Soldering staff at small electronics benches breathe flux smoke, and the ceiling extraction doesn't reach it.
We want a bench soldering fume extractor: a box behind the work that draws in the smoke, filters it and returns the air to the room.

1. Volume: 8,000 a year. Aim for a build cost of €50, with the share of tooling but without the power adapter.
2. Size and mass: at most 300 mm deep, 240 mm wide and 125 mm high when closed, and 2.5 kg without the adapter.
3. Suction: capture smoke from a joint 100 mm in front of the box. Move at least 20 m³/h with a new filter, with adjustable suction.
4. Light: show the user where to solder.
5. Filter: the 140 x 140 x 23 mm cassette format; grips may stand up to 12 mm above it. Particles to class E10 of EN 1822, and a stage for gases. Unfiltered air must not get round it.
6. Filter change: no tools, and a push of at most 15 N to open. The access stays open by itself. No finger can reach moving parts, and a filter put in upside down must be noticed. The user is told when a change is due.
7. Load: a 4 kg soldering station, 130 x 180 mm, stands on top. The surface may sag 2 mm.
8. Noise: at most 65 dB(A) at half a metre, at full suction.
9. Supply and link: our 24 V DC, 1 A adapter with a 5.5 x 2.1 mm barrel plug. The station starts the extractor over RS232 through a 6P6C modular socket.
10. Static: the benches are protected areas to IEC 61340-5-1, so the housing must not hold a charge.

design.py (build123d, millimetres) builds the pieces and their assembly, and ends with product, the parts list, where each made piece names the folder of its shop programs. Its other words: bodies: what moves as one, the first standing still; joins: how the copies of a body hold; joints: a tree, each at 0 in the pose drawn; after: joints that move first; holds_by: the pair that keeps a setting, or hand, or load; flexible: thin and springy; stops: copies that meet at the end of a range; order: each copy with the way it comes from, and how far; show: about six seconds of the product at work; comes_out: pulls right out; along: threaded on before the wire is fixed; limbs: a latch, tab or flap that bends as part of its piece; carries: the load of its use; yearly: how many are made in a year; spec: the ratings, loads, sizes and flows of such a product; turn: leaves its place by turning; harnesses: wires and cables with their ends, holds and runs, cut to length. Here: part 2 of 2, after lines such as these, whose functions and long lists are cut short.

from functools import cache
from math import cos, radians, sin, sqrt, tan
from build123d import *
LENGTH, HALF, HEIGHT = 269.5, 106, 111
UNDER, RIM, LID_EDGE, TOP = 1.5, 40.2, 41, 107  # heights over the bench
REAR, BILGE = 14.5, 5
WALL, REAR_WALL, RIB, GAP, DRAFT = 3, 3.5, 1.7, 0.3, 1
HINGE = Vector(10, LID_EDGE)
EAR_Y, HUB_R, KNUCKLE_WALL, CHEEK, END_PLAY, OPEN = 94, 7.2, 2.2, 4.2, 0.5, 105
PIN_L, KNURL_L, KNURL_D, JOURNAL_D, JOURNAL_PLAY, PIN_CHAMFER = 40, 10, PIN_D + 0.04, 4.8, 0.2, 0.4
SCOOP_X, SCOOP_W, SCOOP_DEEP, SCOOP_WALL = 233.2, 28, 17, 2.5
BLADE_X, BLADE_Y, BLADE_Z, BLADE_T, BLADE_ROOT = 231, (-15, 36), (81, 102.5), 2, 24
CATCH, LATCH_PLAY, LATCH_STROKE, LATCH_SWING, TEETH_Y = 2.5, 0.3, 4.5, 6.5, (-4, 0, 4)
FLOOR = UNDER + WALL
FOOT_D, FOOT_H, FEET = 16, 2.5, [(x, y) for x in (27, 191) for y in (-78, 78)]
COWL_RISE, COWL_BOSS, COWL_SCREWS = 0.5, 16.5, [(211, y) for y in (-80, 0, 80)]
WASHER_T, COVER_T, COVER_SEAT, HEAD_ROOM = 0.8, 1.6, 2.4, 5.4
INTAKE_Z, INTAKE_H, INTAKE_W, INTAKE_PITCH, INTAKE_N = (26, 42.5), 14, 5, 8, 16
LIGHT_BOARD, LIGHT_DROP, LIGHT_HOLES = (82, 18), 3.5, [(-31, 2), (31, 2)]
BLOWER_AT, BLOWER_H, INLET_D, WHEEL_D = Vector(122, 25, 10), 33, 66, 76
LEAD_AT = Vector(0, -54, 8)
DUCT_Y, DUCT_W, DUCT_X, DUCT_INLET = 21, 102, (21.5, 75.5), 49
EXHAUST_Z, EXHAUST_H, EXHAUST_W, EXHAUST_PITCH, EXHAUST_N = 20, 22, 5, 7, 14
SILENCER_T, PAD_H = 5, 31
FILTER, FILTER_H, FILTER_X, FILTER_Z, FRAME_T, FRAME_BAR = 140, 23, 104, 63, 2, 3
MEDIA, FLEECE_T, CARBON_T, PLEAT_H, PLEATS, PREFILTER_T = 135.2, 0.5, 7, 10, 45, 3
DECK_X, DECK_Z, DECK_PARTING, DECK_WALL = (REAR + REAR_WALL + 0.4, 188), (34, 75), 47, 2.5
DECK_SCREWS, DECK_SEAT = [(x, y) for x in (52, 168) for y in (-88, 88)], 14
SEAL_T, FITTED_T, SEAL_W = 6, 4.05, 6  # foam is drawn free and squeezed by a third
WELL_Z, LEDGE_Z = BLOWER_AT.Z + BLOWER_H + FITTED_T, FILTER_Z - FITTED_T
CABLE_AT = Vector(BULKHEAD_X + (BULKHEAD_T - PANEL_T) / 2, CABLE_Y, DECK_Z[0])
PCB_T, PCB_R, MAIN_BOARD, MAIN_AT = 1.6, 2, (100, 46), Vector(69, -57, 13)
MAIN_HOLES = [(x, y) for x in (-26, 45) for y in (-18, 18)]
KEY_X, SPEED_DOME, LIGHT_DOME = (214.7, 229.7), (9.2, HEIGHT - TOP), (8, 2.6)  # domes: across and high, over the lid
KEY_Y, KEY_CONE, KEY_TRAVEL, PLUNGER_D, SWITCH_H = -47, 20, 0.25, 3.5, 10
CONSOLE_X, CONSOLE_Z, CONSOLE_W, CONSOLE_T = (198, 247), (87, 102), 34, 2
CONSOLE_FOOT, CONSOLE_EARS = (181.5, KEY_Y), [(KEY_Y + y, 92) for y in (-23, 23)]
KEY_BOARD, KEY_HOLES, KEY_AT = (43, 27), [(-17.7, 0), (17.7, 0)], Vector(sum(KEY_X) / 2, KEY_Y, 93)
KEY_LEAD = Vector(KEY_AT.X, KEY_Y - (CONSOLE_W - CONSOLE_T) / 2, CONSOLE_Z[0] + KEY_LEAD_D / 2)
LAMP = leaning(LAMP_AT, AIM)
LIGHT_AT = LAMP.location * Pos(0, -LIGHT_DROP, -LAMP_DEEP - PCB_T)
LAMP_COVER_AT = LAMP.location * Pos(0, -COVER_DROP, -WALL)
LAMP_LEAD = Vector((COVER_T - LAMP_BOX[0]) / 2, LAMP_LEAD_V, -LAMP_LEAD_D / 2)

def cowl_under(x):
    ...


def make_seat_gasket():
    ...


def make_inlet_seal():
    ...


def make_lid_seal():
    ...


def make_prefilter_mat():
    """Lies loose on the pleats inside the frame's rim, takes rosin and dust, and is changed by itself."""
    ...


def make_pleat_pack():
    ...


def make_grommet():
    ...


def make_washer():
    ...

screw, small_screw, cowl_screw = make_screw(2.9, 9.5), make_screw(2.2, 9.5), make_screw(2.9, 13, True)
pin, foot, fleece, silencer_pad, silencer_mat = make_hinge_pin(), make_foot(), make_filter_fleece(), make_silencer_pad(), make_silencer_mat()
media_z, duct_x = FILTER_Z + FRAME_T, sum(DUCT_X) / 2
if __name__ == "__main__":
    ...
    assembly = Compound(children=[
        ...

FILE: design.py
        Pos(FILTER_X, 0, media_z + CARBON_T + 2 * FLEECE_T) * make_pleat_pack(),  # Filter pleat pack-1
        Pos(FILTER_X, 0, FILTER_Z + FILTER_H - PREFILTER_T) * make_prefilter_mat(),  # Prefilter mat-1
        Pos(FILTER_X, 0, LEDGE_Z) * make_seat_gasket(),  # Seat gasket-1
        Pos(BLOWER_AT.X, BLOWER_AT.Y, WELL_Z - SEAL_T) * make_inlet_seal(),  # Inlet seal-1
        Pos(Z=DECK_Z[1]) * make_lid_seal(),  # Lid seal-1
        *[Pos(duct_x, DUCT_Y, z) * silencer_mat for z in (FLOOR, WELL_Z - SILENCER_T)],  # Silencer mat
        *[Pos(duct_x, DUCT_Y, FLOOR) * Rot(Z=a) * Pos(Y=DUCT_W / 2) * Rot(X=90 - DRAFT / 2) * Pos(Y=SILENCER_T + 1 + PAD_H / 2) * silencer_pad for a in (0, 180)],  # Silencer pad
        Pos(CABLE_AT) * Rot(Y=90) * make_grommet(),  # Cable grommet-1
        *[Pos(x, y, FOOT_H) * foot for x, y in FEET],  # Foot
        *[Pos(MAIN_AT + p) * Pos(Z=PCB_T) * screw for p in MAIN_HOLES],  # Screw
        *[Pos(x, y, DECK_SEAT + DECK_WALL) * screw for x, y in DECK_SCREWS],  # Screw
        *[Pos(CONSOLE_X[1] - CONSOLE_T, y, z) * Rot(Y=-90) * screw for y, z in CONSOLE_EARS],  # Screw
        Pos(*CONSOLE_FOOT, CONSOLE_Z[0] + WALL) * make_washer(),  # Washer-1
        Pos(*CONSOLE_FOOT, CONSOLE_Z[0] + WALL + WASHER_T) * screw,  # Screw-11
        *[LIGHT_AT * Pos(*p, -COVER_SEAT) * Rot(X=180) * small_screw for p in LIGHT_HOLES],  # Small screw
        *[Pos(KEY_AT + p) * Pos(Z=-PCB_T - COVER_SEAT) * Rot(X=180) * small_screw for p in KEY_HOLES],  # Small screw
        *[Pos(x, y, cowl_under(x) + 0.25) * Rot(X=180) * cowl_screw for x, y in COWL_SCREWS],  # Cowl screw
    ])


def copies(name, first, last):
    return [f"{name}-{i}" for i in range(first, last + 1)]


def made(name, material, finish):
    return name, {"folder": name.lower().replace(" ", "_"), "material": material, "finish": finish}


def put(names, way, travel):
    return {"put": [names] if isinstance(names, str) else names, "from": list(way), "travel": travel}


BLACK, ABOVE, BELOW, BEHIND = "#27262b plastic", (0, 0, 1), (0, 0, -1), (-1, 0, 0)
BLOWER = "radial blower fan 97 x 95 x 33, 4.5 mounting holes, brushless, 24 V 13 W, 4850 rpm, 490 Pa, PWM and tachometer leads, stops at 0% duty"
SWITCH = "sealed tactile switch 6 x 6 x 10, surface mount, 3.5 N"
CASSETTE = ["Filter frame-1", "Filter fleece-1", "Carbon filter layer-1", "Filter fleece-2", "Filter pleat pack-1"]
BLOWER_WIRES = [("GND", "black", 0.55), ("+24V", "red", 0.55), ("TACH", "yellow", 0.001), ("PWM", "brown", 0.001)]
KEY_WIRES = [("GND", "black"), ("+5V", "orange"), ("KEY1", "white"), ("KEY2", "grey"), ("GREEN", "green"), ("RED", "violet")]
KEYS = [(name, f"{name.capitalize()}-1", f"Key buffer-{n}", f"Switch plunger-{n}", f"Switch body-{n}") for n, name in enumerate(("speed key", "light key"), 1)]

product = {
    "name": "Soldering fume extractor",
    "yearly": 8000,
    "pieces": {
        **dict([made("Lid", "ABS", "#d0deec plastic"),  # the housing is a static-dissipative grade
                *[made(name, "ABS", BLACK) for name in ("Base", "Cowl", "Deck", "Console", "Console cover", "Lamp cover", "Filter frame", "Speed key")],
                made("Light key", "PC", "#dcdce4 translucent plastic"),
                made("Key buffer", "rubber EPDM", "white rubber"),
                made("Lens", "PC", "clear"),
                made("Hinge pin", "stainless steel 303", "stainless steel"),
                *[made(name, "foam", "dark grey foam") for name in ("Seat gasket", "Inlet seal", "Lid seal")],  # semi-closed EPDM, 3 kPa as fitted
                *[made(name, "foam", "dark grey foam") for name in ("Silencer mat", "Silencer pad")],  # open-cell polyurethane on an airtight adhesive film
                *[made(name, "felt", "white felt") for name in ("Filter fleece", "Prefilter mat")],  # polyester nonwoven
                *[made(name, "FR4", "green") for name in ("Control board", "Key board", "Light board")]]),
        "Blower housing": {"bought": BLOWER, "material": "PBT-GF30", "finish": "black plastic", "grams": 125},
        "Blower wheel": {"bought": BLOWER, "material": "PBT-GF30", "finish": "dark grey plastic", "grams": 65},
        "Filter pleat pack": {"bought": "E10 mini-pleat filter medium 135 x 135 x 10, pitch 3", "material": "felt", "finish": "white felt", "grams": 25},
        "Carbon filter layer": {"bought": "bonded activated carbon filter mat 135 x 135 x 7", "material": "activated carbon", "finish": "black", "grams": 65},
        "Switch body": {"bought": SWITCH, "material": "pa6", "finish": "black plastic", "grams": 0.25},
        "Switch plunger": {"bought": SWITCH, "material": "pom", "finish": "grey plastic", "grams": 0.09},
        "Blower grommet": {"bought": "pull-through rubber fan mount for 4.5 holes, 1.5 panel, 4 flange", "material": "rubber", "finish": "black rubber", "grams": 0.4, "flexible": True},
        "Cable grommet": {"bought": "slit rubber grommet for an 8 mm hole, 8 x 5, 1.5 mm panel", "material": "rubber", "finish": "black rubber", "grams": 0.5, "flexible": True},
        "Washer": {"bought": "large washer ISO7093 M3, 9 x 0.8, zinc steel", "material": "steel", "finish": "zinc steel", "grams": 0.35},
        "Foot": {"bought": "FOOT 16x2.5"},  # a conductive grade
        "Screw": {"bought": "TAPPING 2.9x9.5"},
        "Small screw": {"bought": "TAPPING 2.2x9.5"},
        "Cowl screw": {"bought": "countersunk tapping screw ISO 7050 ST2.9 x 13", "material": "steel", "finish": "zinc steel", "grams": 0.5,
                       "threads": [{"male": True, "d": 2.9, "pitch": -1.1, "from": [0, 0, -1.7], "to": [0, 0, -13]}]},
    },
    "bodies": {"housing": ["Base-1"], "lid": ["Lid-1"], "filter": [*CASSETTE, "Prefilter mat-1"], "wheel": ["Blower wheel-1"], **{name: [plunger, buffer, cap] for name, cap, buffer, plunger, _ in KEYS}},
    "joins": [
        *[[pin, "Base-1", "press"] for pin in copies("Hinge pin", 1, 2)],  # the knurl is drawn plain; its crests rise to about 6.2
        *[[stuck, "Base-1", "glue"] for stuck in (*copies("Foot", 1, 4), "Silencer mat-1", *copies("Silencer pad", 1, 2))],
        *[[seal, "Deck-1", "glue"] for seal in ("Seat gasket-1", "Inlet seal-1", "Lid seal-1", "Silencer mat-2")],
        *[[mount, held, "snap"] for mount in copies("Blower grommet", 1, 3) for held in ("Base-1", "Blower housing-1")],
        *[[layer, CASSETTE[0], "glue"] for layer in CASSETTE[1:]],
        ["Prefilter mat-1", "Filter pleat pack-1", "rests"],
        *[[buffer, cap, "glue"] for _, cap, buffer, *_ in KEYS],
        *[[buffer, plunger, "rests"] for *_, buffer, plunger, _ in KEYS],  # the key's flange keeps it captive under the console
        *[[body, "Key board-1", "solder"] for *_, body in KEYS],
    ],
    "limbs": [{"name": "latch", "of": "Lid-1", "box": [[BLADE_X - BLADE_T, BLADE_Y[0] - 1, BLADE_Z[0] - 1], [SCOOP_X + CATCH + 1, BLADE_Y[1] - 0.5, BLADE_Z[1] + 0.5]],
               "at": [BLADE_X, BLADE_Y[1], sum(BLADE_Z) / 2], "axis": BELOW, "range": [0, LATCH_SWING]}],
    "joints": [
        # the latch holds the lid shut against the foams, and its weight holds it open
        {"name": "lid", "type": "hinge", "on": "housing", "moves": "lid", "at": [HINGE.X, 0, HINGE.Y], "axis": [0, -1, 0], "range": [0, OPEN], "after": {"latch": LATCH_SWING},
         "holds_by": ["Lid-1", "Cowl-1"]},
        {"name": "filter", "type": "slide", "on": "housing", "moves": "filter", "at": [FILTER_X, 0, FILTER_Z], "axis": ABOVE, "range": [0, 60], "comes_out": True, "holds_by": "hand",
         "after": {"latch": LATCH_SWING, "lid": OPEN}},
        {"name": "blower", "type": "hinge", "on": "housing", "moves": "wheel", "at": BLOWER_AT, "axis": BELOW},
        # the switch returns the key; a hard push squeezes the buffer and takes the key on to KEY_STROKE
        *[{"name": name, "type": "slide", "on": "housing", "moves": name, "at": [x, KEY_Y, TOP], "axis": BELOW, "range": [0, KEY_TRAVEL]} for (name, *_), x in zip(KEYS, KEY_X)],
    ],
    "stops": [
        *[{"joint": "lid", "at": angle, "between": ["Lid-1", "Base-1"]} for angle in (0, OPEN)],
        *[{"joint": name, "at": KEY_TRAVEL, "between": [plunger, body]} for name, *_, plunger, body in KEYS],
    ],
    "order": [
        put("Base-1", ABOVE, 10),
        put(copies("Foot", 1, 4), BELOW, 10),
        put("Silencer mat-1", ABOVE, 50),
        put(copies("Silencer pad", 1, 2), ABOVE, 50),
        {"put": ["Control board-1"], "path": [[0, 0, 1], [10, 0, 0], [0, 0, 50]]},
        put(copies("Screw", 1, 4), ABOVE, 50),
        put(copies("Blower grommet", 1, 3), BELOW, 30),
        put(["Blower housing-1", "Blower wheel-1"], ABOVE, 50),
        {"group": "cowl", "steps": [{"put": ["Cowl-1"]}, put("Lens-1", LAMP.z_dir, 30),
                                    *[{"put": [name], "path": [-8 * LAMP.z_dir, [-60, 0, 0]]} for name in ("Light board-1", "Lamp cover-1")],
                                    put(copies("Small screw", 1, 2), -LAMP.z_dir, 60)]},
        put("@cowl", (1, 0, 0), 30),
        put(copies("Cowl screw", 1, 3), BELOW, 20),
        put("Cable grommet-1", ABOVE, 20),
        {"group": "deck", "steps": [{"put": ["Deck-1"]}, put(["Seat gasket-1", "Lid seal-1"], ABOVE, 40), put(["Inlet seal-1", "Silencer mat-2"], BELOW, 40)]},
        put("@deck", ABOVE, 90),
        put(copies("Screw", 5, 8), ABOVE, 70),
        {"group": "key board", "steps": [{"put": ["Key board-1"]}, *[put([body, plunger], ABOVE, 10) for *_, plunger, body in KEYS]]},
        {"group": "console", "steps": [{"put": ["Console-1"]}, put(["Speed key-1", "Light key-1"], BELOW, 30), put(copies("Key buffer", 1, 2), BELOW, 30),
                                       put("@key board", BELOW, 30), put("Console cover-1", BELOW, 20), put(copies("Small screw", 3, 4), BELOW, 20)]},
        {"put": ["@console"], "path": [[-12, 0, 0], [0, 0, 40]]},
        put(copies("Screw", 9, 10), BEHIND, 30),
        put("Washer-1", ABOVE, 30),
        put("Screw-11", ABOVE, 30),
        {"group": "filter", "steps": [put(layer, ABOVE, 30) for layer in CASSETTE]},
        put("@filter", ABOVE, 60),
        put("Prefilter mat-1", ABOVE, 30),
        {"put": ["Lid-1"], "turn": {"at": [HINGE.X, 0, HINGE.Y], "axis": [0, -1, 0], "angle": 90}, "from": ABOVE, "travel": 80},
        put("Hinge pin-1", (0, -1, 0), PIN_L + 5),
        put("Hinge pin-2", (0, 1, 0), PIN_L + 5),
    ],
    "harnesses": [
        {"name": "Blower", "after": "Blower housing-1",
         "ends": {"motor": {"on": "Blower housing-1", "by": "lead", "at": BLOWER_AT + LEAD_AT, "out": [0, -1, 0], "row": [1, 0, 0], "pitch": 1.5},
                  "control": {"board": "Control board-1", "ref": "J3"}},
         "runs": [["motor", 50, "control"]],
         "wires": [[net, f"motor.{n}", f"control.{n}", f"AWG26 {colour}", amps] for n, (net, colour, amps) in enumerate(BLOWER_WIRES, 1)]},
        {"name": "Front", "after": "Light board-1",
         "ends": {"control": {"board": "Control board-1", "ref": "J4", "after": "Cable grommet-1"}, "light": {"board": "Light board-1", "ref": "J1"},
                  "keys": {"board": "Key board-1", "ref": "J1", "after": "@key board"}},
         # sealant holds the wires and shuts each passage
         "holds": {"grommet": {"by": "glue", "on": "Cable grommet-1", "at": CABLE_AT, "along": [1, 0, 0], "after": "Cable grommet-1"},
                   "lamp": {"by": "glue", "on": "Lamp cover-1", "at": (LAMP_COVER_AT * Pos(LAMP_LEAD)).position, "along": [0, 1, 0], "after": "Lamp cover-1"},
                   "console": {"by": "glue", "on": "Console-1", "at": KEY_LEAD, "along": [0, 1, 0], "after": "Console cover-1"}},
         "runs": [["control", 95, "grommet"], {"via": ["grommet", 85, "lamp"], "cover": "sleeve"}, ["lamp", 46, "light"],
                  {"via": ["grommet", 95, "console"], "cover": "sleeve"}, ["console", 18, "keys"]],
         "wires": [["+24V", "control.1", "light.2", "AWG26 red", 0.06], ["LAMP", "control.2", "light.1", "AWG26 blue", 0.06],
                   *[[net, f"control.{n + 2}", f"keys.{n}", f"AWG26 {colour}", 0.015] for n, (net, colour) in enumerate(KEY_WIRES, 1)]]},
    ],
    "show": [
        {"move": {"light key": KEY_TRAVEL}, "seconds": 0.2},
        {"move": {"light key": 0}, "light": True, "seconds": 0.5},
        {"move": {"speed key": KEY_TRAVEL}, "seconds": 0.2},
        {"move": {"speed key": 0, "blower": 180}, "seconds": 0.3},
        {"move": {"latch": LATCH_SWING, "blower": 360}, "seconds": 0.3},
        {"move": {"lid": OPEN, "blower": 900}, "seconds": 1.2},
        {"move": {"filter": 60, "blower": 1440}, "seconds": 1},
        {"move": {"blower": 1800}, "seconds": 0.7, "steady": True},
        {"move": {"filter": 0, "blower": 2160}, "seconds": 0.8},
        {"move": {"lid": 0, "blower": 2880}, "seconds": 1.2},
        {"move": {"latch": 0}, "seconds": 0.1},
    ],
    "carries": [{"on": ["Lid-1"], "newtons": 50}],
    "spec": {
        "size": [LENGTH, 2 * HALF, HEIGHT], "volts": 24, "watts": 20,
        "grams": 2000,
        "mates": [["Control board-1", "DC barrel socket 5.5 x 2.1"], ["Control board-1", "modular socket 6P6C"], ["Deck-1", "filter seat 140 x 140 x 23"]],
        "flows": [{"of": "air", "bar": 0.0049, "in": [250, INTAKE_PITCH / 2, INTAKE_Z[1]], "out": [REAR + 1.5, DUCT_Y, EXHAUST_Z]}],
    },
}
